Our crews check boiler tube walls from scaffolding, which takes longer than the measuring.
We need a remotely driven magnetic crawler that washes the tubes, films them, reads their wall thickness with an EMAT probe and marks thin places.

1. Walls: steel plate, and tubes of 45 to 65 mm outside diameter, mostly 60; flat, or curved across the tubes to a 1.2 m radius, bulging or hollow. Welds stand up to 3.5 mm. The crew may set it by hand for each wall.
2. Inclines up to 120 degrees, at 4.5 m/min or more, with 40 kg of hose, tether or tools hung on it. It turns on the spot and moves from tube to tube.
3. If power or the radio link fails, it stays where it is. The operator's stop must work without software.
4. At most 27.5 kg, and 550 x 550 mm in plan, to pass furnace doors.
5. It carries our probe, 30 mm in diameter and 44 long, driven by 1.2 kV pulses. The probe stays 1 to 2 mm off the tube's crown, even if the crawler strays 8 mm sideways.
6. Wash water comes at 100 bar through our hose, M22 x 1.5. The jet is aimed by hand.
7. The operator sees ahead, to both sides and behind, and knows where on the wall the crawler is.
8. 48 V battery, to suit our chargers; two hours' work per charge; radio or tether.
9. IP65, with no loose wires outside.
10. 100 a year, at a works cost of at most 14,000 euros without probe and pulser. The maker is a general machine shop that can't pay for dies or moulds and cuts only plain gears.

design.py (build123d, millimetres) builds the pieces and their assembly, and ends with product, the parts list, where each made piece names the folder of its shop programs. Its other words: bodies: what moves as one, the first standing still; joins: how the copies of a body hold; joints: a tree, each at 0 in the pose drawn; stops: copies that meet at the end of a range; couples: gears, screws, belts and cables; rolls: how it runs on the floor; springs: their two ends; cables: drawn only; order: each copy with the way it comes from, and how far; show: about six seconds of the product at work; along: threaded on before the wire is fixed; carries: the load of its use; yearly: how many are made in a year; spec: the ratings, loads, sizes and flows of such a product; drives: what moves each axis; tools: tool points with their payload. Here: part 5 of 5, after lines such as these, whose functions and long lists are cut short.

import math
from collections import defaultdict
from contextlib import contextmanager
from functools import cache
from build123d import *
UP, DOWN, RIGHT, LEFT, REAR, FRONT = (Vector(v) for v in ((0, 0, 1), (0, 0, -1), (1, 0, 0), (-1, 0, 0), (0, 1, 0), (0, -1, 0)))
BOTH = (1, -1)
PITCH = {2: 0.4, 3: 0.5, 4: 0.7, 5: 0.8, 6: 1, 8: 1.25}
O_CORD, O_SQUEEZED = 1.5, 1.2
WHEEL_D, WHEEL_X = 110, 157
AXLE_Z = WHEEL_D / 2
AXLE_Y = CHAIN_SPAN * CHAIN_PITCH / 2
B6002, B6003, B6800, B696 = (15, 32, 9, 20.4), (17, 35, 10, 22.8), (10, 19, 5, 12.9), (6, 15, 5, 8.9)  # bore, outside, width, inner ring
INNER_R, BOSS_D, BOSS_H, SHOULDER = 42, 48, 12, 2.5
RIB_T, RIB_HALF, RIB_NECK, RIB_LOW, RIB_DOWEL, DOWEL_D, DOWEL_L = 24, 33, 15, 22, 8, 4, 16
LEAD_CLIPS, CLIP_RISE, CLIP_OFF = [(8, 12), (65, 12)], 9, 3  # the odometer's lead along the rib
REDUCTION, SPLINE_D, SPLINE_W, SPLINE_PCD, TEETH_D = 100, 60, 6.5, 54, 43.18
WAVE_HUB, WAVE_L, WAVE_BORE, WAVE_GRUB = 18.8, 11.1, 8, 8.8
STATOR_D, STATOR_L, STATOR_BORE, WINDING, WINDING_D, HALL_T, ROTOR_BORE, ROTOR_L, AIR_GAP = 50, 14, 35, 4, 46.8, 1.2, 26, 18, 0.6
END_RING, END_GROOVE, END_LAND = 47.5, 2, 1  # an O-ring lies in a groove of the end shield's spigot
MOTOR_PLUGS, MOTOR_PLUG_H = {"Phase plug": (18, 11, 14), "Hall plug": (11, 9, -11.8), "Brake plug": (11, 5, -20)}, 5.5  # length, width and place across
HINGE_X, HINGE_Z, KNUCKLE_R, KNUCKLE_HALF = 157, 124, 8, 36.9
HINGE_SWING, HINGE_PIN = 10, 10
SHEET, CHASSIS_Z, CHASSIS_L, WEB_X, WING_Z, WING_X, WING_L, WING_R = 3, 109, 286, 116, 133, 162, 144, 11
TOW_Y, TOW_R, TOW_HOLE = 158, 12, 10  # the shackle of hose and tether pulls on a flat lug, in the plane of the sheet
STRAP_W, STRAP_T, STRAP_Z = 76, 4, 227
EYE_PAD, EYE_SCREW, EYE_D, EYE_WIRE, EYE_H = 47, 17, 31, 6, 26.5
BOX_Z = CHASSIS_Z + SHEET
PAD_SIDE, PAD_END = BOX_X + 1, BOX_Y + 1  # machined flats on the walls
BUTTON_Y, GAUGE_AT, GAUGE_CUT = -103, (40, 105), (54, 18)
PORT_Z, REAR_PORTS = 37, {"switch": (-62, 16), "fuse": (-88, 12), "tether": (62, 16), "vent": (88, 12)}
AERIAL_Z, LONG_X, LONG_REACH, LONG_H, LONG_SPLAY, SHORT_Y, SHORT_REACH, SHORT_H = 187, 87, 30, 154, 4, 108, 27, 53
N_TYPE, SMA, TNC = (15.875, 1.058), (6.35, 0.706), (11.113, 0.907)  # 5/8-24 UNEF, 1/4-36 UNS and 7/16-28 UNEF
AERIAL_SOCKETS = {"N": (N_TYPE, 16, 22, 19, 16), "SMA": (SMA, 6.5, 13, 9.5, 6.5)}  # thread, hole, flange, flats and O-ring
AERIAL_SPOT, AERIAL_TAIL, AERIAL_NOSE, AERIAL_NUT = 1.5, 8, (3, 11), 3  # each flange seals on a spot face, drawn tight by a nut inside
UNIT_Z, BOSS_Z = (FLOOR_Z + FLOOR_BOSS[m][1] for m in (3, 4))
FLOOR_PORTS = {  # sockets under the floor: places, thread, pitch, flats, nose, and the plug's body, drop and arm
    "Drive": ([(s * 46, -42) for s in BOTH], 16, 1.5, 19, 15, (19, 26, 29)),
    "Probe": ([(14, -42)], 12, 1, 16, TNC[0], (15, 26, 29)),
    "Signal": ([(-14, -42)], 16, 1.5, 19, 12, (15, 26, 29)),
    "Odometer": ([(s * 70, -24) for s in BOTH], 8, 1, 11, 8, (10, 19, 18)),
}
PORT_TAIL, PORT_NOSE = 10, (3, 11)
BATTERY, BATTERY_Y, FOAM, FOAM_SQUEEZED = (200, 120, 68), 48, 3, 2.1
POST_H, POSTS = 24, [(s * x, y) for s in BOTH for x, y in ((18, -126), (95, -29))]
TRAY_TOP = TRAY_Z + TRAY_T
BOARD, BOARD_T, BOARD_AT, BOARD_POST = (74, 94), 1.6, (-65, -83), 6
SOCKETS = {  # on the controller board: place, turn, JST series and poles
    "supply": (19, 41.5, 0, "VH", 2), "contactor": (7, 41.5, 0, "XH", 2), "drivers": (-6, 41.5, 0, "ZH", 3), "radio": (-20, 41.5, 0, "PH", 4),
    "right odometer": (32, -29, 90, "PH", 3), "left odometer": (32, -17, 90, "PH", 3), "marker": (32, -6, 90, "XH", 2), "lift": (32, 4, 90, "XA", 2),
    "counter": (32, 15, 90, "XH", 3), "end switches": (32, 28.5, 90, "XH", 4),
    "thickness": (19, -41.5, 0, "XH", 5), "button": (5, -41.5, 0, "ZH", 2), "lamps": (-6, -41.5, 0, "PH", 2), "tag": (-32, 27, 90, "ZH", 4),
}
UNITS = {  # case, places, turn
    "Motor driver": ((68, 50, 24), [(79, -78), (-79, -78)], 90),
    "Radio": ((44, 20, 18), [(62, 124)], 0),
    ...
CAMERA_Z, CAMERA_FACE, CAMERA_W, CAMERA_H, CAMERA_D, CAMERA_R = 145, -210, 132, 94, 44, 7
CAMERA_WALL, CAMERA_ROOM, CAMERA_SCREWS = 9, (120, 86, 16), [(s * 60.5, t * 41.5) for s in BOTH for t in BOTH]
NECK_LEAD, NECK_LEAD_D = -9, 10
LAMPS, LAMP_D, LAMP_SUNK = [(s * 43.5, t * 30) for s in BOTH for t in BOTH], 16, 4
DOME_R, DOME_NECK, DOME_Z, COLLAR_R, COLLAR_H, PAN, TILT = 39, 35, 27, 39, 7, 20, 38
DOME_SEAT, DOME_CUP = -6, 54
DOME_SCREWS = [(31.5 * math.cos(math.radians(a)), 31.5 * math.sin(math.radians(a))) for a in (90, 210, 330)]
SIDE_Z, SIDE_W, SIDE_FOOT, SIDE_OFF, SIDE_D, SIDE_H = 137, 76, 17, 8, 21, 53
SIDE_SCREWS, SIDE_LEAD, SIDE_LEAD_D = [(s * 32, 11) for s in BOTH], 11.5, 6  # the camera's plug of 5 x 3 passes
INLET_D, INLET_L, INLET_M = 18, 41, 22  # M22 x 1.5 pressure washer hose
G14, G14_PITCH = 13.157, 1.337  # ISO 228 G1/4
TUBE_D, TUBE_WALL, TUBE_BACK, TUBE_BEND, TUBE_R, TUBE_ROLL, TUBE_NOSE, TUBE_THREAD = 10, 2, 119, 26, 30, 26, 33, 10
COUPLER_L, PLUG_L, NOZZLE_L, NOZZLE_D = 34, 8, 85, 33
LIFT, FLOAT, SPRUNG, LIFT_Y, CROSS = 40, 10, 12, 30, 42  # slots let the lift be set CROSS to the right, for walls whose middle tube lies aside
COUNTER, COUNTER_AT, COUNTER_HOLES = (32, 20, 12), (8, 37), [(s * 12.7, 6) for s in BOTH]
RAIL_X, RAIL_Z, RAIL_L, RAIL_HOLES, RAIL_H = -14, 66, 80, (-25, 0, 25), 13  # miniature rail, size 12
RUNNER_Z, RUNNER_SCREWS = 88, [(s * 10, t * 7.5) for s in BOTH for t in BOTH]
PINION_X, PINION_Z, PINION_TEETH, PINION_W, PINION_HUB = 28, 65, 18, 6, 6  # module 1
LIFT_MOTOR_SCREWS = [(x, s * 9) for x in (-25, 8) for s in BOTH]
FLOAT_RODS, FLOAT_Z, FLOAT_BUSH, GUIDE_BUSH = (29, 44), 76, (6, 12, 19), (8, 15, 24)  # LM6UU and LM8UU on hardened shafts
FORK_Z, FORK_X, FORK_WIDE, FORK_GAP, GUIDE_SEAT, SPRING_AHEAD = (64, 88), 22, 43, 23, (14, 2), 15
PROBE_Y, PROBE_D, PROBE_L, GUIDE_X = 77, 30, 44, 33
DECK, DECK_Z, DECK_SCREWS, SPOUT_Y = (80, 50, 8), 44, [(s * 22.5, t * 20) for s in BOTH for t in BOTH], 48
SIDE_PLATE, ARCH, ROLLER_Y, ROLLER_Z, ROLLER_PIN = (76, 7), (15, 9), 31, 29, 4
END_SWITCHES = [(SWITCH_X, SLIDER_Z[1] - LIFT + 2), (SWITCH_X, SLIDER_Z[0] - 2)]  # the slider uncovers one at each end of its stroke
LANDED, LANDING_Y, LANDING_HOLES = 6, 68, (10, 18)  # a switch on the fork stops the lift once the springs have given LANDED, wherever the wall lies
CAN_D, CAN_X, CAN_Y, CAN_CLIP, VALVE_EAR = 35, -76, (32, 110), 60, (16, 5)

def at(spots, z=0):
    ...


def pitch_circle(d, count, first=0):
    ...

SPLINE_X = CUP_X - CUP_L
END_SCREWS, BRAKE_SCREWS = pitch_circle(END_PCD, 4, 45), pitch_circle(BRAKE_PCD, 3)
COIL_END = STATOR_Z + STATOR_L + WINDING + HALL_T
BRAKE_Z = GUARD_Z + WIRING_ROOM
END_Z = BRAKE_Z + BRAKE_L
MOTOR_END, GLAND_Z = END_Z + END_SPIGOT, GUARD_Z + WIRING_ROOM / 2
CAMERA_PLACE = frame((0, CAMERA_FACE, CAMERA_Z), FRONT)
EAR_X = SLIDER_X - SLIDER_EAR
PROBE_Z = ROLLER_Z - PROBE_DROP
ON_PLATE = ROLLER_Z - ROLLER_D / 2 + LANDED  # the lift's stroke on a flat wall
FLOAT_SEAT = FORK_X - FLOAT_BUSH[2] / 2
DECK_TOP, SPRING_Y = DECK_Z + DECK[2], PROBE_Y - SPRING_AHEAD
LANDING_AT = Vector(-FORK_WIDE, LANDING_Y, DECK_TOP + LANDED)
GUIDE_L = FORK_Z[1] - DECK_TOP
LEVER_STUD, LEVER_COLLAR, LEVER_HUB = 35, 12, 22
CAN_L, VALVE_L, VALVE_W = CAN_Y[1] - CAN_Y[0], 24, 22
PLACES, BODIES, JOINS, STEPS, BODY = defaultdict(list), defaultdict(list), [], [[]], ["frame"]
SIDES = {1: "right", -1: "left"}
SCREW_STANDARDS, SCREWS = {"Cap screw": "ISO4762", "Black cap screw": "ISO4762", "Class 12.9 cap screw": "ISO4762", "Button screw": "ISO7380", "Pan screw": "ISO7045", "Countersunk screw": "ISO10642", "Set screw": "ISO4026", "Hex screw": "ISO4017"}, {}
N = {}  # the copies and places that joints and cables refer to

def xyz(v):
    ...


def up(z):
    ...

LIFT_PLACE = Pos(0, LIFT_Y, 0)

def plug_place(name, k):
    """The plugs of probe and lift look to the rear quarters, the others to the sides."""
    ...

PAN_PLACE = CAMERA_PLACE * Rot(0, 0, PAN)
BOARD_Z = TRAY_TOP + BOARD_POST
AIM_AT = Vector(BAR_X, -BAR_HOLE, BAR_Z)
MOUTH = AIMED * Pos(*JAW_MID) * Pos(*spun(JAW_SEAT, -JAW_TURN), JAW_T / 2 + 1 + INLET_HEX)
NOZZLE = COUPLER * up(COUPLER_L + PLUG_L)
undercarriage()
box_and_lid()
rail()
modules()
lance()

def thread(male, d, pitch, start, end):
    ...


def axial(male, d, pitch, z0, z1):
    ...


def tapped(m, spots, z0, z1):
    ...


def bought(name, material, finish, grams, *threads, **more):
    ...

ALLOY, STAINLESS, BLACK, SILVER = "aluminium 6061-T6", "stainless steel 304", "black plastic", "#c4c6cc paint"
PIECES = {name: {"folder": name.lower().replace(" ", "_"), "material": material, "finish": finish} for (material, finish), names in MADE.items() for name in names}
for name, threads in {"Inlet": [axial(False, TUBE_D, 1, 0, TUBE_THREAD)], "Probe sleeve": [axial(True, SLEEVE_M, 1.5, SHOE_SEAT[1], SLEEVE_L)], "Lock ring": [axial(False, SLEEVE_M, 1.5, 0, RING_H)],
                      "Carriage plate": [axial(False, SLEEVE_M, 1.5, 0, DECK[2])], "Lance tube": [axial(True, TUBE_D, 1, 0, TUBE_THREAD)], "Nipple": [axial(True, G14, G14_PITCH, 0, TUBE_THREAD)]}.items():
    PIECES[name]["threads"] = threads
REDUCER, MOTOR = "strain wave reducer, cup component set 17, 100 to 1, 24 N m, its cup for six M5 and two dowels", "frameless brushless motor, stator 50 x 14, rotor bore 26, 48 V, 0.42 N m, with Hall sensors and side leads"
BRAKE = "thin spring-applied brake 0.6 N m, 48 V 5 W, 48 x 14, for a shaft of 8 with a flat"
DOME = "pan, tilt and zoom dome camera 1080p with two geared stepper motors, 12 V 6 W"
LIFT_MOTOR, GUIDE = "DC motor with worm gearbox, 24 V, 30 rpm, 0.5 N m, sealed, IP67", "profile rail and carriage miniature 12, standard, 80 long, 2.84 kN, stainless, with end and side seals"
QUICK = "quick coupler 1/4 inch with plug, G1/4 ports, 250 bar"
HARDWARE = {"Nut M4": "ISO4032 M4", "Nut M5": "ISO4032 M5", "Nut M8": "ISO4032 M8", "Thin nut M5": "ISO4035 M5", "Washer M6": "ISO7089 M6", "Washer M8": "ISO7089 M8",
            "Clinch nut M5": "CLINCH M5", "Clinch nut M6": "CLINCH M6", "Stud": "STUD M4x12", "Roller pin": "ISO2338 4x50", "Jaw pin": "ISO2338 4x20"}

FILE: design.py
PIECES |= {name: {"bought": size} for name, size in {
    **SCREWS, **{f"Bearing {code} {ring} ring": f"BEARING {code}" for code in (6002, 6003, 6800, 696) for ring in ("inner", "outer")},
    **HARDWARE, "Dowel 4x16": "ISO2338 4x16", **{f"O-ring {bore}": f"ORING {bore}x{O_CORD}" for bore in (68, 60, 55, END_RING, 16, 13, 8, 6.5)}}.items()}
# Bearings are the sealed kind (2RS); clinch nuts and studs are the hardened kind that stainless sheet takes
for name in (*SCREWS, *HARDWARE):
    PIECES[name]["finish"] = "blackened stainless steel" if name.startswith("Black") else "stainless steel"
PIECES["Class 12.9 cap screw M5x14"] |= {"material": "alloy steel, class 12.9", "finish": "blackened steel"}
PIECES |= {
    **{f"Bearing RB3010 {ring} ring": bought("crossed roller bearing 30 x 55 x 10, split outer ring, 8.36 kN", "bearing steel", "ground steel", grams) for ring, grams in (("inner", 56), ("outer", 64))},
    "Shim 45": bought("shim ring DIN 988, 45 x 55 x 0.2, steel, from a set of 0.1 to 0.35 in steps of 0.05", "steel", "bright steel", 1.2),
    "Shaft seal": bought("rotary shaft seal 20 x 35 x 7, type AS, nbr", "rubber NBR", "black rubber", 7),
    "Cup dowel": bought("hardened dowel pin 3 m6 x 8, steel, ISO 8734", "hardened steel, 60 HRC", "ground steel", 0.44),
    "Circlip 30": bought("shaft circlip DIN 471 30 x 1.5, groove 28.6 x 1.6", "spring steel", "blackened spring steel", 3.3, flexible=True),
    "Sealing washer M3": bought("bonded seal M3, 3.6 x 7.5 x 1, stainless and EPDM", STAINLESS, "stainless steel", 0.2),
    **{name: bought(f"keyed wire-to-wire plug and socket, {kind}", "PA6", finish, grams) for name, kind, finish, grams in (
        ("Phase plug", "3 poles, 15 A", "#e8b820 plastic", 2.2), ("Hall plug", "5 poles, 1 A", "white plastic", 0.5), ("Brake plug", "2 poles, 1 A", "white plastic", 0.3))},
    "Key": bought("key DIN 6885 A, 5 x 5 x 25", "steel C45", "bright steel", 4.7),
    "Circlip 15": bought("shaft circlip DIN 471 15 x 1, groove 14.3 x 1.1", "spring steel", "blackened spring steel", 0.72, flexible=True),
    "Circlip 10": bought("shaft circlip DIN 471 10 x 1, groove 9.6 x 1.1", "spring steel", "blackened spring steel", 0.43, flexible=True),
    "Spacer": bought("spacer sleeve 15 x 20 x 10, stainless", STAINLESS, "stainless steel", 10.7),
    "Friction washer": bought("friction washer 5.5 x 14 x 1, fibre", "phenolic laminate", BLACK, 0.2),
    "Spring washer": bought("conical spring washer DIN 6796, M5, 11 x 5.3 x 1.2", "stainless spring steel 301", "stainless steel", 0.7),
    "Sealing washer": bought("bonded seal M5, 5.7 x 10 x 1, stainless and EPDM", STAINLESS, "stainless steel", 0.3),
    "Lid seal": bought("round sealing cord 2 mm, 60 Shore, its ends bonded", "rubber EPDM", "black rubber", 3.6),
    "Float rod": bought("hardened and ground shaft 6 h6 x 76, stainless", "stainless steel 420", "ground steel", 16.5),
    "Float bush": bought("linear ball bush 6 x 12 x 19, standard, 206 N, stainless and sealed", "stainless steel 420", "ground steel", 8),
    "Guide bush": bought("linear ball bush 8 x 15 x 24, standard, 274 N, stainless and sealed", "stainless steel 420", "ground steel", 16),
    "Guide rod": bought("hardened and ground shaft 8 h6 x 36, stainless, both ends tapped M4", "stainless steel 420", "ground steel", 12, *tapped(4, [(0, 0)], 0, 10), *tapped(4, [(0, 0)], GUIDE_L, GUIDE_L - 10)),
    "Wide washer M4": bought("wide washer ISO 7093 M4, 4.3 x 12 x 1, stainless", STAINLESS, "stainless steel", 0.8),
    "Lead clip": bought("P-clip 2.5 mm, band 8 wide, nylon, M3", "PA6", BLACK, 0.3),
    "Odometer magnet": bought("disc magnet 6 x 3, magnetised across its diameter", "neodymium", "nickel", 0.64),
    **{f"Grommet {hole}": bought(f"slit grommet for a {hole} mm hole", "rubber EPDM", "black rubber", 0.2) for hole in (6, 10)},
    "Magnet ring": bought("ring magnet N50SH 108 x 44 x 6, Hcj 1590 kA/m, magnetised along its axis, nickel plated", "neodymium", "nickel", 344),
    "Chain": bought("roller chain 08B-1 with rubber top blocks, 50 pitches with connecting link", "steel", "blackened steel", 540),
    "Circular spline": bought(REDUCER, "cast iron", "grey steel", 75),
    "Flexspline": bought(REDUCER, "alloy steel", "bright steel", 30),
    "Wave generator": bought(REDUCER, "bearing steel", "bright steel", 45, thread(False, 3, PITCH[3], (WAVE_BORE / 2, 0, WAVE_GRUB), (WAVE_HUB / 2, 0, WAVE_GRUB))),
    "Motor stator": bought(MOTOR, "laminated silicon steel", "steel", 69.3),
    "Motor windings": bought(MOTOR, "copper, potted", "copper", 45),
    "Motor rotor": bought(MOTOR, "steel ring with neodymium magnets", "nickel", 48.8),
    "Brake body": bought(BRAKE, "steel", "zinc steel", 115, *tapped(3, BRAKE_SCREWS, END_Z, END_Z - 6)),
    "Brake disc": bought(BRAKE, "phenolic laminate", BLACK, 6),
    "Motor gland": bought("brass cable gland M12 x 1.5, thread 5 long, with O-ring, IP68", "brass", "nickel", 12, axial(True, 12, 1.5, 0, -5)),
    **{f"{name} {part}": bought(f"{kind}, keyed, IP67: {shape}", "brass", finish, grams * share, *threads) for name, kind, fine, grams in (
        ("Drive", "circular connector M15, 3 poles of 14 A and 12 signal poles", 1, 30), ("Probe", "high-voltage coaxial connector TNC, 50 ohm, 1.5 kV", TNC[1], 16),
        ("Signal", "circular connector M12, 12 poles, shielded", 1, 18), ("Odometer", "circular connector M8, 3 poles", 1, 6))
       for _, m, pitch, _, nose, _ in [FLOOR_PORTS[name]] for part, shape, finish, share, threads in (
        ("socket", "panel socket", "nickel", 1, (axial(True, m, pitch, 0, -PORT_TAIL), axial(True, nose, fine, *PORT_NOSE))), ("plug", "angled plug", BLACK, 1.5, (axial(False, nose, fine, PORT_NOSE[0] + 1, PORT_NOSE[1]),)))},
    "Odometer": bought("magnetic angle sensor, potted, 5 V, IP67", "epoxy", BLACK, 3),
    "Lamp": bought("LED lamp 16 mm, sealed, 12 V 2 W", "aluminium", "#f2f0dc plastic", 8),
    "Dome base": bought(DOME, "ABS", BLACK, 110, *tapped(3, DOME_SCREWS, DOME_SEAT, 0)),
    "Dome bubble": bought(DOME, "PC", "#303034 clear", 27),
    "Pan head": bought(DOME, "ABS", BLACK, 60),
    "Lens ball": bought(DOME, "ABS", BLACK, 70),
    "Side camera": bought("wide-angle camera module 1080p, 12 V 1.5 W", "ABS", BLACK, 14),
    "Main switch": bought("latching push switch 16 mm, IP67, 48 V 10 A", STAINLESS, "stainless steel", 18, axial(True, 16, 1, 0, -12)),
    "Fuse holder": bought("panel fuse holder M12, IP67, with slow fuse 15 A", "PA6", BLACK, 9, axial(True, 12, 1, 0, -12)),
    "Tether socket": bought("circular socket M16, 8 poles, IP67, with cap", "brass", "nickel", 22, axial(True, 16, 1, 0, -12)),
    "Vent": bought("membrane vent plug M12", "PA6", BLACK, 3, axial(True, 12, 1, 0, -8)),
    "Lamp button": bought("latching push button 16 mm, IP67, 24 V 2 A", STAINLESS, "stainless steel", 14, axial(True, 16, 1, 0, -12)),
    "Battery gauge": bought("battery gauge with display and gasket, snap-in, 48 V", "PC", "#14202e plastic", 16),
    **{f"{kind} socket{part}": bought(f"{kind} bulkhead socket with O-ring groove and nut, IP67", "brass", "nickel", weight, *threads) for kind, grams in (("N", (28, 3)), ("SMA", (4, 1))) for size in AERIAL_SOCKETS[kind][:1]
       for part, weight, threads in (("", grams[0], (axial(True, *size, -AERIAL_SPOT, -AERIAL_TAIL), axial(True, *size, *AERIAL_NOSE))), (" nut", grams[1], (axial(False, *size, 0, AERIAL_NUT),)))},
    "Long antenna": bought("whip antenna with elbow, N-type plug", "TPU", BLACK, 42, axial(False, *N_TYPE, 3, 11)),
    "Short antenna": bought("stub antenna 2.4 GHz with elbow, SMA plug", "TPU", BLACK, 9, axial(False, *SMA, 3, 11)),
    "Eye pad": bought("swivel eye on square pad 47 x 47, stainless, 5 kN", "stainless steel 316", "stainless steel", 82),
    "Hose eye": bought("eye bolt M5, stainless", STAINLESS, "stainless steel", 9, axial(True, 5, PITCH[5], 0, -12)),
    "Lever": bought("ratchet clamping lever M5 x 35", "zinc", "black paint", 34, axial(True, 5, PITCH[5], -10, -LEVER_STUD)),
    "Coupler": bought(QUICK, "brass", "brass", 62, axial(False, G14, G14_PITCH, 0, TUBE_THREAD + 1)),
    "Coupler plug": bought(QUICK, STAINLESS, "stainless steel", 17, axial(True, G14, G14_PITCH, COUPLER_L + PLUG_L, COUPLER_L + PLUG_L + 9)),
    "Nozzle": bought("rotary jet nozzle, G1/4 port, 150 bar", "PA6-GF30", BLACK, 85, axial(False, G14, G14_PITCH, 0, 10)),
    "Motor driver": bought("brushless servo driver 48 V 5 A, 10 A peak, with CAN bus and 48 V brake output", "aluminium", "black paint", 95),
    "Heat pad": bought("thermal gap pad 46 x 60 x 3.5, self-adhesive", "silicone", "#8890a0 plastic", 19),
    "Radio": bought("Wi-Fi radio and Ethernet switch, 12 V 4 W", "aluminium", "aluminium", 35),
    "Position tag": bought("ultra-wideband position tag, 5 V 1 W", "aluminium", "aluminium", 22),
    "EMAT module": bought("EMAT pulser and receiver in a shield, 24 V 5 W", "aluminium", "aluminium", 140),
    "Converter": bought("DC converter 48 V to 24 V, 60 W", "aluminium", "black paint", 65),
    "Contactor": bought("DC contactor 48 V 20 A, coil 24 V", "PBT-GF30", BLACK, 45),
    "Stop receiver": bought("safety stop receiver 868 MHz with loop input and two relay contacts in series, 24 V 1 W", "aluminium", "#e8b820 paint", 28),
    "Charge guard": bought("charging diode 60 V with fuse 5 A, potted", "epoxy", BLACK, 14),
    "Battery": bought("lithium-ion battery 48 V 12 Ah, with protection board and thermistor", "lithium cells", "#2456a8 plastic", 3100),
    "Tray post": bought("hexagon spacer M4 x 24 with stud 6, brass", "brass", "nickel", 8, axial(True, 4, PITCH[4], 0, -6), axial(False, 4, PITCH[4], POST_H, POST_H - 8)),
    "Board post": bought("hexagon spacer M3 x 6 with stud 6, brass", "brass", "brass", 1.4, axial(True, 3, PITCH[3], 0, -6), axial(False, 3, PITCH[3], BOARD_POST, 1)),
    "Stop post": bought("hexagon spacer M3 x 10 with stud 6, brass", "brass", "brass", 2.2, axial(True, 3, PITCH[3], 0, -6)),
    "Rail": bought(GUIDE, "stainless steel 420", "ground steel", 52),

    "Runner": bought(GUIDE, "stainless steel 420", "ground steel", 34, *tapped(3, RUNNER_SCREWS, RAIL_H, RAIL_H - 3.5)),
    "Lift motor": bought(LIFT_MOTOR, "zinc alloy", "zinc alloy", 147, *tapped(3, LIFT_MOTOR_SCREWS, 0, -5)),
    "Lift shaft": bought(LIFT_MOTOR, STAINLESS, "stainless steel", 8.6),
    "End switch": bought("inductive proximity sensor, flat, range 2.5 mm, 24 V, NPN open collector, normally closed, IP67", "PBT-GF30", "#e8b820 plastic", 3),
    "Landing switch": bought("inductive proximity sensor, flat, 8 x 25, range 2.5 mm, 24 V, NPN open collector, normally open, IP67", "PBT-GF30", "#e8b820 plastic", 3),
    "Probe": bought("EMAT probe 30 x 44, 4 MHz", STAINLESS, "stainless steel", 80),
    "Tube counter": bought("ultrasonic distance sensor 32 x 20 x 12, range 13 to 150 mm, 24 V, NPN open collector switching output, IP67", "PBT-GF30", "#2456a8 plastic", 12),
    "Paint can": bought("aerosol can of marking paint, 50 ml, bag on valve for any attitude", "aluminium", "#d83020 paint", 70, axial(True, 10, 1, CAN_L, CAN_L + 6)),
    "Marker valve": bought("solenoid spray valve with foot, 24 V 4 W, IP67", "PBT-GF30", BLACK, 52, axial(False, 10, 1, 0, 6)),
    "Marker spout": bought("spot spray nozzle M6 with push-in fitting for a 3 mm hose", "brass", "nickel", 6, axial(True, 6, PITCH[6], 0, -14)),
    "Can clip": bought("open pipe clip 35 mm", "PA6", BLACK, 6),
}


def hinge(name, on, moves, at, axis, limits=None, **more):
    return {"name": name, "type": "hinge", "on": on, "moves": moves, "at": xyz(at), "axis": xyz(axis), **({"range": limits} if limits else {}), **more}


def slide(name, on, moves, at, axis, limits, **more):
    return {**hinge(name, on, moves, at, axis, limits, **more), "type": "slide"}


def stop(joint, value, *between):
    return {"joint": joint, "at": value, "between": list(between)}


JOINTS, STOPS, COUPLES, DRIVES = [], [], [], []
for side, word in SIDES.items():
    m, front, rear, body = N[word], f"{word} front wheel", f"{word} rear wheel", f"{word} module"
    JOINTS += [hinge(f"{word} hinge", "frame", body, (side * HINGE_X, 0, HINGE_Z), REAR, [-HINGE_SWING, HINGE_SWING], holds_by=[m["quadrant"], "Chassis-1"]),  # set on the wall to its curve, then clamped
               *[hinge(name, body, name, (side * WHEEL_X, y, AXLE_Z), RIGHT) for name, y in ((front, -AXLE_Y), (rear, AXLE_Y))],
               hinge(f"{word} rotor", body, f"{word} rotor", (side * SPLINE_X, -AXLE_Y, AXLE_Z), RIGHT), hinge(f"{word} idler", body, f"{word} idler", m["idler"], RIGHT)]
    STOPS += [stop(f"{word} hinge", s * HINGE_SWING, m["shroud"], m["lugs"][0]) for s in BOTH]
    COUPLES += [{"follows": rear, "drive": front, "between": [N[rear]["sprocket"], N[front]["sprocket"]], "belt": m["chain"]},
                {"follows": f"{word} rotor", "drive": front, "ratio": -REDUCTION, "between": m["reducer"], "unit": True}]
    DRIVES.append({"joint": front, "by": m["motor"], "rated": 24, "peak": 54, "speed": 92, "brake": True})  # the reducer's ratings; the motor gives 29 and 84 through it
PROBE_AT = LIFT_Y + PROBE_Y
RACK_RATIO, AIM_RANGE = math.radians(PINION_TEETH / 2), [-114, 34]
JOINTS += [
    slide("probe lift", "frame", "slider", (RAIL_X, LIFT_Y + RAIL_H, RUNNER_Z), DOWN, [0, LIFT], after={"probe spring": SPRUNG}),  # the springs give only as the rollers land
    hinge("pinion", "frame", "pinion", (PINION_X, LIFT_Y, PINION_Z), FRONT),
    slide("probe float", "slider", "fork", (0, LIFT_Y + FLOAT_RODS[0], FLOAT_Z), RIGHT, [-FLOAT, FLOAT]),
    slide("probe spring", "fork", "carriage", (GUIDE_X, PROBE_AT, FORK_Z[0]), UP, [0, SPRUNG]),
    *[hinge(f"{word} roller", "carriage", f"{word} roller", (0, PROBE_AT + s * ROLLER_Y, ROLLER_Z), RIGHT) for s, word in ((-1, "front"), (1, "rear"))],
    hinge("camera pan", "frame", "pan head", CAMERA_PLACE.position, FRONT),
    hinge("camera tilt", "pan head", "lens", (PAN_PLACE * up(DOME_Z)).position, Plane(PAN_PLACE).y_dir, [-TILT, 90 - TILT]),
    hinge("lance aim", "frame", "lance", AIM_AT, RIGHT, AIM_RANGE, holds_by=["Friction washer-1", "Fixed jaw-1"]),
]
STOPS += [stop("probe lift", 0, "Slider-1", "Chassis-1"), stop("probe lift", LIFT, "Runner-1", "Stop post-1"), *[stop("probe float", s * FLOAT, "Fork-1", "Slider-1") for s in BOTH],
          stop("probe spring", 0, "Wide washer M4-1", "Guide bush-1"), stop("probe spring", SPRUNG, "Carriage plate-1", "Fork-1")]
COUPLES.append({"follows": "pinion", "drive": "probe lift", "ratio": 1 / RACK_RATIO, "between": ["Pinion-1", "Rack-1"]})
DRIVES += [{"joint": "probe lift", "by": N["lift motor"], "rated": 50, "peak": 100, "speed": 28, "brake": True},
           {"joint": "camera pan", "by": ["Dome base-1", "Pan head-1"], "rated": 0.05, "peak": 0.08, "speed": 60},
           {"joint": "camera tilt", "by": ["Pan head-1", "Lens ball-1"], "rated": 0.05, "peak": 0.08, "speed": 40}]
SPRINGS = [*[{"copy": f"Float spring-{k}", "from": ["fork", [s * (FORK_X - FLOAT_SEAT), LIFT_Y + FLOAT_RODS[0], FLOAT_Z]], "to": ["slider", [s * EAR_X, LIFT_Y + FLOAT_RODS[0], FLOAT_Z]]} for k, s in enumerate(BOTH, 1)],
           *[{"copy": f"Guide spring-{k}", "from": ["carriage", [s * GUIDE_X, LIFT_Y + SPRING_Y, DECK_TOP - GUIDE_SEAT[1]]], "to": ["fork", [s * GUIDE_X, LIFT_Y + SPRING_Y, FORK_Z[0] + GUIDE_SEAT[0]]]}
             for k, s in enumerate(BOTH, 1)]]

# Electrics
# 48 V, 10 A peak: battery > fuse 15 A > contactor 20 A > the two motor drivers (4 A each from the battery, 8 A in the phases at 54 N m); and fuse > main switch > converter (1.5 A).
# 24 V, 2.5 A: converter > stop receiver, and controller board > contactor coil, marker valve, lift motor, tube counter, end switches, landing switch and EMAT module.
# 12 V, 2 A: controller board > lamps, and radio, whose Ethernet switch feeds the four cameras and takes the tether. 5 V, 0.5 A: board > position tag and odometers.
# Each driver feeds its motor's phases and Hall sensors, and holds its 48 V brake off from its brake output, all in one cable that ends in three plugs inside the motor; the board commands both by CAN bus.
# Tube counter, end switches and landing switch only pull the board's 3.3 V inputs to ground: an end switch when it is uncovered, the landing switch when it is covered.
# The landing switch shares the board's input with the lower end of the stroke, so either stops the lift. The EMAT module reaches the probe by a coaxial line of its own, for bursts of up to 1.2 kV.
# Stop: the stop receiver's contacts lie in series with the contactor's coil. The operator's stop button opens them, by its own radio link or by a loop in the tether, and so does the loss of that link;
# the drivers lose power and the brakes close, whatever the processor does. The board can drop the coil as well, and so does the main switch.
# The pack is charged through two poles of the tether socket and the charge guard, whose diode keeps those poles dead. It feeds the gauge from a fused port of its protection board.
# All that hangs under the chassis is plugged into the floor: one plug for each drive, odometer and the probe, and one for the lift's moulded harness.
# The lid's leads lie in loops, so that it slides back far enough to unplug them.
CABLES = []


def cable(d, *route, finish="black rubber"):
    """Through corners that are bent at three diameters or the radius given; a body's name hands the cable over to it in the next bend."""
    corners, body = [], "frame"
    for item in route:
        if isinstance(item, str):
            body = item
        else:
            corners.append((Vector(*tuple(item)[:3]), body, (*item, 3.1 * d)[3]))
    ways = [(b[0] - a[0]).normalized() for a, b in zip(corners, corners[1:])]
    through = [(corners[0][1], corners[0][0], ways[0])]
    for (_, before, _), (point, after, r), a, b in zip(corners, corners[1:], ways, ways[1:]):
        reach = r * math.tan(math.radians(a.get_angle(b)) / 2)
        through += [(before, point - a * reach, a), (after, point + b * reach, b)]
    through.append((body, corners[-1][0], ways[-1]))
    CABLES.append({"d": d, "finish": finish, "through": [[on, xyz(point), xyz(way)] for on, point, way in through]})


def socket(name, z, aside=0):
    """Up from a socket of the controller board to the level z."""
    x, y = BOARD_AT[0] + SOCKETS[name][0], BOARD_AT[1] + SOCKETS[name][1] + aside
    return (x, y, BOARD_Z + BOARD_T), (x, y, z)


def tail(name, k, z, aside=0):
    """Up from a socket in the floor to the level z."""
    x, y = FLOOR_PORTS[name][0][k]
    return (x + aside, y, BOX_Z + PORT_TAIL), (x + aside, y, z)


def plug(name, k, lead):
    """Out of a plug under the floor, and straight on for lead."""
    _, drop, arm = FLOOR_PORTS[name][5]
    return [(plug_place(name, k) * Pos(arm + more, 0, drop)).position for more in (0, lead)]


def gap(side, z):
    """From behind the battery along its side to the front."""
    return (side * 88, 120, z), (side * 104.5, 104, z), (side * 104.5, -17, z)


RED, PORT_IN, PORT_AT, RADIO_TOP = "red plastic", PAD_END - 12, BOX_Z + PORT_Z, UNIT_Z + UNITS["Radio"][0][2]
CONTACTOR_TOP, CONVERTER_TOP = (TRAY_TOP + UNITS[name][0][2] for name in ("Contactor", "Converter"))
TAG_TOP, AERIAL_AT, LOOP_Z = UNIT_Z + UNITS["Position tag"][0][2], AERIAL_Z - 0.4, 191
PACK_FRONT, PACK_REAR, SIDE_AT, LEAD_Z = BATTERY_Y - BATTERY[1] / 2, BATTERY_Y + BATTERY[1] / 2, SIDE_Z + SIDE_LEAD, CAMERA_Z + NECK_LEAD
cable(3, (-91, PACK_REAR, PORT_AT), (-91, PORT_IN, PORT_AT), finish=RED)
cable(3, (-85, PORT_IN, PORT_AT), (-85, 120, PORT_AT), (-65, 120, PORT_AT), (-65, PORT_IN, PORT_AT), finish=RED)
cable(3, (-88, PORT_IN, PORT_AT + 3), (-88, 120, PORT_AT + 3), *gap(-1, 184), (-9, -42, 184), (-9, -42, CONTACTOR_TOP), finish=RED)
cable(2.5, (-59, PORT_IN, PORT_AT), (-59, 120, PORT_AT), (-59, 120, 179), *gap(-1, 179), (-60, -20, 179), (20, -22, 179), (48, -42, 179), (48, -42, CONVERTER_TOP), finish=RED)
cable(2.5, (80, PACK_FRONT, 162), (80, -34, 162))
cable(3, (65, PORT_IN, PORT_AT + 3), (65, 120, PORT_AT + 3), *gap(1, 157), (31, -17, 157), (31, -17, 129), (31, -71, 127.5), (18, -71, 127.5))
cable(3, (18, -77, 127.5), (36, -77, 127.5), (36, PACK_FRONT, 134))
cable(4, (62, -56, CONVERTER_TOP), (62, -56, 184), (-20, -56, 184), *socket("supply", 184)[::-1])
cable(2.5, (30, 114, 195.5), (30, 126, 195.5), (-30, 126, 192), (-30, 126, 172), (34, 126, 172), (34, PACK_REAR, 172))
cable(2, (62, -53, CONVERTER_TOP), (62, -53, 180), (20, -66, 180), (20, -66, 141), (36, -99, 141), (36, -99, 128), (22, -99, 128))
cable(2, *socket("contactor", 186), (-20, -84, 186), (-20, -84, 141), (-40, -99, 141), (-40, -99, 128), (-22, -99, 128))
cable(2, (-22, -105, 128), (-35, -105, 128), (-35, -105, 143.5), (-22, -74, 143.5), (-22, -74, 169), (-26, -38, 169), (-16, -38, 169))
cable(2, (60, PORT_IN, PORT_AT + 4), (60, 122, PORT_AT + 4), *gap(1, 163), (50, -17, 163), (50, -17, 136), (49, -105, 128), (22, -105, 128))
cable(3, *socket("drivers", 174), (-78, -17, 174), (-78, -17, 136), (-78, -44, 136))
cable(3, (-54, -52, 132), (54, -52, 132))
cable(3, *socket("radio", 168), *gap(-1, 168)[::-1], (76, 128, 168), (76, 128, RADIO_TOP))
cable(3, *socket("tag", 173.5), *gap(-1, 173.5)[::-1], (-45, 120, 173.5), (-45, 120, TAG_TOP))
cable(3, *socket("thickness", 172), (10, -117, 172), (31, -117, 172))
cable(2.5, *socket("button", LOOP_Z), (-60, -30, LOOP_Z), (-36, -30, LOOP_Z), (-36, BUTTON_Y, LOOP_Z), (-20, BUTTON_Y, 184), (-6.5, BUTTON_Y, 184))
cable(2.5, (62, PORT_IN, PORT_AT), (62, 120, PORT_AT), (62, 120, RADIO_TOP))
cable(4, (0, CAMERA_FACE + CAMERA_D - 10, LEAD_Z - 2), (0, -131, LEAD_Z - 2), (0, -119, LEAD_Z), (0, -80, LEAD_Z), (0, -60, 141), (0, -18, 141), (105, -18, 141), (105, 80, 141), (105, 121, 133), (84, 121, 133))
cable(2.5, (146, 0, SIDE_AT + 3), (137, 0, SIDE_AT), (102.5, 0, SIDE_AT), (102.5, 117, SIDE_AT), (80, 117, SIDE_AT), (80, 117, RADIO_TOP))
cable(2.5, (-146, 0, SIDE_AT + 3), (-137, 0, SIDE_AT), (-102.5, 0, SIDE_AT), (-102.5, 60, SIDE_AT), (-102.5, 116, 160), (44, 116, 160), (44, 116, RADIO_TOP))
cable(2.5, (0, 174, SIDE_AT + 3), (0, 165, SIDE_AT), (0, 128, SIDE_AT), (44, 128, SIDE_AT), (44, 128, RADIO_TOP))
cable(2, (106, SHORT_Y, AERIAL_AT), (96, SHORT_Y, LOOP_Z), (96, 40, LOOP_Z), (74, 40, LOOP_Z), (74, 117, LOOP_Z), (74, 117, RADIO_TOP))
cable(2, (-106, SHORT_Y, AERIAL_AT), (-96, SHORT_Y, LOOP_Z), (-96, 50, LOOP_Z), (4, 50, LOOP_Z), (4, 120, LOOP_Z), (52, 120, LOOP_Z), (52, 120, RADIO_TOP))
cable(2, (LONG_X, 134, AERIAL_AT), (LONG_X, 124, AERIAL_AT), (LONG_X, 112, LOOP_Z + 2.5), (LONG_X, 30, LOOP_Z + 2.5), (-56, 30, LOOP_Z + 2.5), (-56, 127, LOOP_Z + 2.5), (-56, 127, TAG_TOP))
cable(2, (-LONG_X, 134, AERIAL_AT), (-LONG_X, 124, AERIAL_AT), (-LONG_X, 112, LOOP_Z + 2.5), (-LONG_X, 0, LOOP_Z + 2.5), (-65, 0, LOOP_Z), (-65, 22, LOOP_Z), (46, 22, LOOP_Z), (46, -17, LOOP_Z),
      (46, -17, 144), (46, -111, 144), (46, -111, 128), (22, -111, 128))
LAMP_BACK, LAMP_RUN = CAMERA_FACE + CAMERA_WALL + 7, CAMERA_FACE + CAMERA_D - 4
LAMP_CHAIN = [(x, CAMERA_Z + y) for x, y in (LAMPS[3], LAMPS[2], LAMPS[0], LAMPS[1])]
cable(3, *socket("lamps", 170), (-30, -110, 170), (0, -90, 170), (0, -90, LEAD_Z + 4.5), (0, -119, LEAD_Z + 4.5), (0, -131, LEAD_Z + 2.5), (0, -152, LEAD_Z + 2.5), (-20, -164, LEAD_Z - 6), (LAMP_CHAIN[0][0], -176, LAMP_CHAIN[0][1]), (LAMP_CHAIN[0][0], LAMP_BACK, LAMP_CHAIN[0][1]))
for (x0, z0), (x1, z1) in zip(LAMP_CHAIN, LAMP_CHAIN[1:]):
    cable(3, (x0, LAMP_BACK, z0), (x0, LAMP_RUN, z0), (x1, LAMP_RUN, z1), (x1, LAMP_BACK, z1))
MOTOR_LEADS = []  # flat leads from the gland to each plug, and on to coils, Hall board and brake
for (length, _, y), d, aside, turn_x, onward in zip(MOTOR_PLUGS.values(), (1.5, 1, 1), (1.5, -0.5, -2), ((16, 16), (13, 13), (17, 10)), (
        [(-15, 14, GLAND_Z), (-20.5, 6, GLAND_Z), (-21, 0, COIL_END)], [(-15, -11.8, GLAND_Z), (-20.5, -7, GLAND_Z), (-21, -2, COIL_END)],
        [(-10, -20, GLAND_Z), (-12, -15, GLAND_Z + 1.5), (-12, 3, GLAND_Z + 1.5), (-12, 7, BRAKE_Z)])):
    MOTOR_LEADS += [(d, *at([(STATOR_D / 2, aside), (turn_x[0], aside), (turn_x[1], y), (length / 2, y)], GLAND_Z)), (d, (-length / 2, y, GLAND_Z), *onward)]
for k, (side, word) in enumerate(SIDES.items()):
    body, gland, clips = f"{word} module", (N[word]["drive"] * Pos(STATOR_D / 2, 0, GLAND_Z)).position, (RIB_T / 2 + CLIP_OFF, AXLE_Z + LEAD_CLIPS[0][1] + CLIP_RISE)
    cable(3, (side * 8, -34, 167), (side * 8, -23, 167), (side * 8, -23, 130), (side * 62, -24, 130), (side * 62, -44, 130), finish=RED)
    cable(3, (side * 85, PACK_FRONT, 134), (side * 85, -44, 134))
    cable(5, *tail("Drive", k, 139), (side * 37, -100.5, 138), (side * 54, -100.5, 136))
    cable(6, *plug("Drive", k, 21), body, (side * 92, -14, 58), (gland.X, -14, AXLE_Z), gland)
    for d, *corners in MOTOR_LEADS:
        cable(d, body, *[(N[word]["drive"] * Pos(*p)).position for p in corners])
    cable(2, *tail("Odometer", k, 136), (side * 40, -34, 136), (4 + side * 8, -88, 138), (4 + side * 8, -88, 175 + side), *socket(f"{word} odometer", 175 + side)[::-1])
    cable(2.5, *plug("Odometer", k, 13), body, (side * 101, *clips), (side * 229.6, *clips), (side * 229.6, 25, AXLE_Z), (side * 229.6, AXLE_Y - B6002[1] / 2 + SHOULDER, AXLE_Z))
for name, aside, z in (("lift", 5, 172), ("counter", 1.7, 175), ("end switches", -1.7, 179), ("marker", -5, 169)):
    foot, bend = tail("Signal", 0, 136, aside)
    cable(2.5, foot, bend, (bend[0], -64, 136), (bend[0], -64, z), *socket(name, z)[::-1])
cable(3, *tail("Probe", 0, 137), (14, -80, 137), (14, -80, 168), (31, -80, 168))
# The lift's leads lie in loops and the paint hose in a coil, long enough for stroke, float and cross setting together
HARNESS_Z, LANDING_TOP = plug("Signal", 0, 0)[0].Z, LIFT_PLACE * Pos(LANDING_AT) * Pos(-2, 0, LANDING_HOLES[1] + 4)
cable(2, *plug("Signal", 0, 30), (-74, 2, HARNESS_Z), (-74, LIFT_Y - 15.5, PINION_Z), (-36.9, LIFT_Y - 15.5, PINION_Z))
cable(2, *plug("Signal", 0, 30), (-69, 2, HARNESS_Z), (-69, LIFT_Y - 9, COUNTER_AT[1]), (COUNTER_AT[0] - COUNTER[0] / 2, LIFT_Y - 9, COUNTER_AT[1]))
for (x, z), reach in zip(END_SWITCHES, (-82, -78)):
    cable(2, *plug("Signal", 0, 30), (reach, 2, HARNESS_Z), (reach, LIFT_Y - 9, z), (x, LIFT_Y - 9, z), (x, LIFT_Y, z))
cable(2, *plug("Signal", 0, 30), (-87, 2, HARNESS_Z), (-87, 24, 92), (-53, 24, 92), "fork", (-53, 72, 92, 60), LANDING_TOP.position + UP * 12, LANDING_TOP.position)
cable(2.5, *plug("Signal", 0, 26), (-54, 40, 97), (-54, CAN_Y[1] + 18, 97), (CAN_X + VALVE_W / 2, CAN_Y[1] + 18, 97))
HOSE_COIL = [(2.8 * k - 50, CAN_Y[1] + 22 + y, 94 + z) for k, (y, z) in enumerate((pitch_circle(20 * math.sqrt(2), 4, -135) * 3)[:9])]
cable(3, (CAN_X + VALVE_W / 2, *HOSE_COIL[0][1:]), *HOSE_COIL[:-1], "carriage", HOSE_COIL[-1], (HOSE_COIL[-1][0], PROBE_AT + SPOUT_Y, 84), (0, PROBE_AT + SPOUT_Y, 84), (0, PROBE_AT + SPOUT_Y, DECK_TOP + 12),
      finish="white plastic")  # paint hose
cable(3, *plug("Probe", 0, 75), (98, 70, 96), "carriage", (80, PROBE_AT, 96, 30), (0, PROBE_AT, 96), (0, PROBE_AT, PROBE_Z + PROBE_L + 9))

product = {
    "name": "EMAT wall thickness crawler",
    "yearly": 100,
    "pieces": PIECES,
    "bodies": dict(BODIES),
    "joins": JOINS,  # screws and nuts are also set in thread locker, which seals those in the box's walls, and the lance's threads in pipe sealant
    "joints": JOINTS,
    "stops": STOPS,
    "couples": COUPLES,
    "springs": SPRINGS,
    "drives": DRIVES,
    "tools": [{"on": "Eye pad-1", "at": [0, 0, STRAP_Z + STRAP_T], "payload_kg": 40},
              {"on": "Probe-1", "at": [0, PROBE_AT, PROBE_Z], "payload_kg": 1.5}],  # not a weight: its magnet's pull of 15 N
    "rolls": {"along": xyz(FRONT), "wheels": [[name, *N[name]["tyre"]] for word in SIDES.values() for name in (f"{word} front wheel", f"{word} rear wheel")]},
    "cables": CABLES,
    "order": STEPS[0],
    "show": [{"move": {"roll": 200, "camera pan": -90}, "seconds": 2},
             {"move": {"probe lift": ON_PLATE, "probe spring": LANDED, "camera tilt": 30, "lance aim": -20}, "seconds": 1},
             {"move": {"roll": 320, "camera pan": 120, "probe float": 6, "front roller": 625, "rear roller": 625}, "seconds": 2},
             {"move": {"probe lift": 0, "probe spring": 0, "probe float": 0, "camera tilt": -TILT, "lance aim": 0}, "seconds": 1}],
    "carries": [{"on": ["Eye pad-1"], "newtons": 392}],
    "spec": {"size": [483, 490, None], "grams": 27500, "volts": 48, "ip": 65, "mates": [["Inlet-1", "M22x1.5"]],
             "loads": [{"on": "Eye pad-1", "newtons": 392, "way": xyz(REAR), "at": [0, (EYE_D - EYE_WIRE) / 2, STRAP_Z + STRAP_T + EYE_H]},
                       {"on": "Chassis-1", "newtons": 392, "way": xyz(REAR), "at": [0, TOW_Y + TOW_HOLE / 2, CHASSIS_Z + SHEET / 2]}],
             "flows": [{"of": "water", "bar": 100, "in": xyz((MOUTH * up(2 - INLET_L)).position), "out": xyz((NOZZLE * up(NOZZLE_L - 2)).position), "bore": 1}]},
}
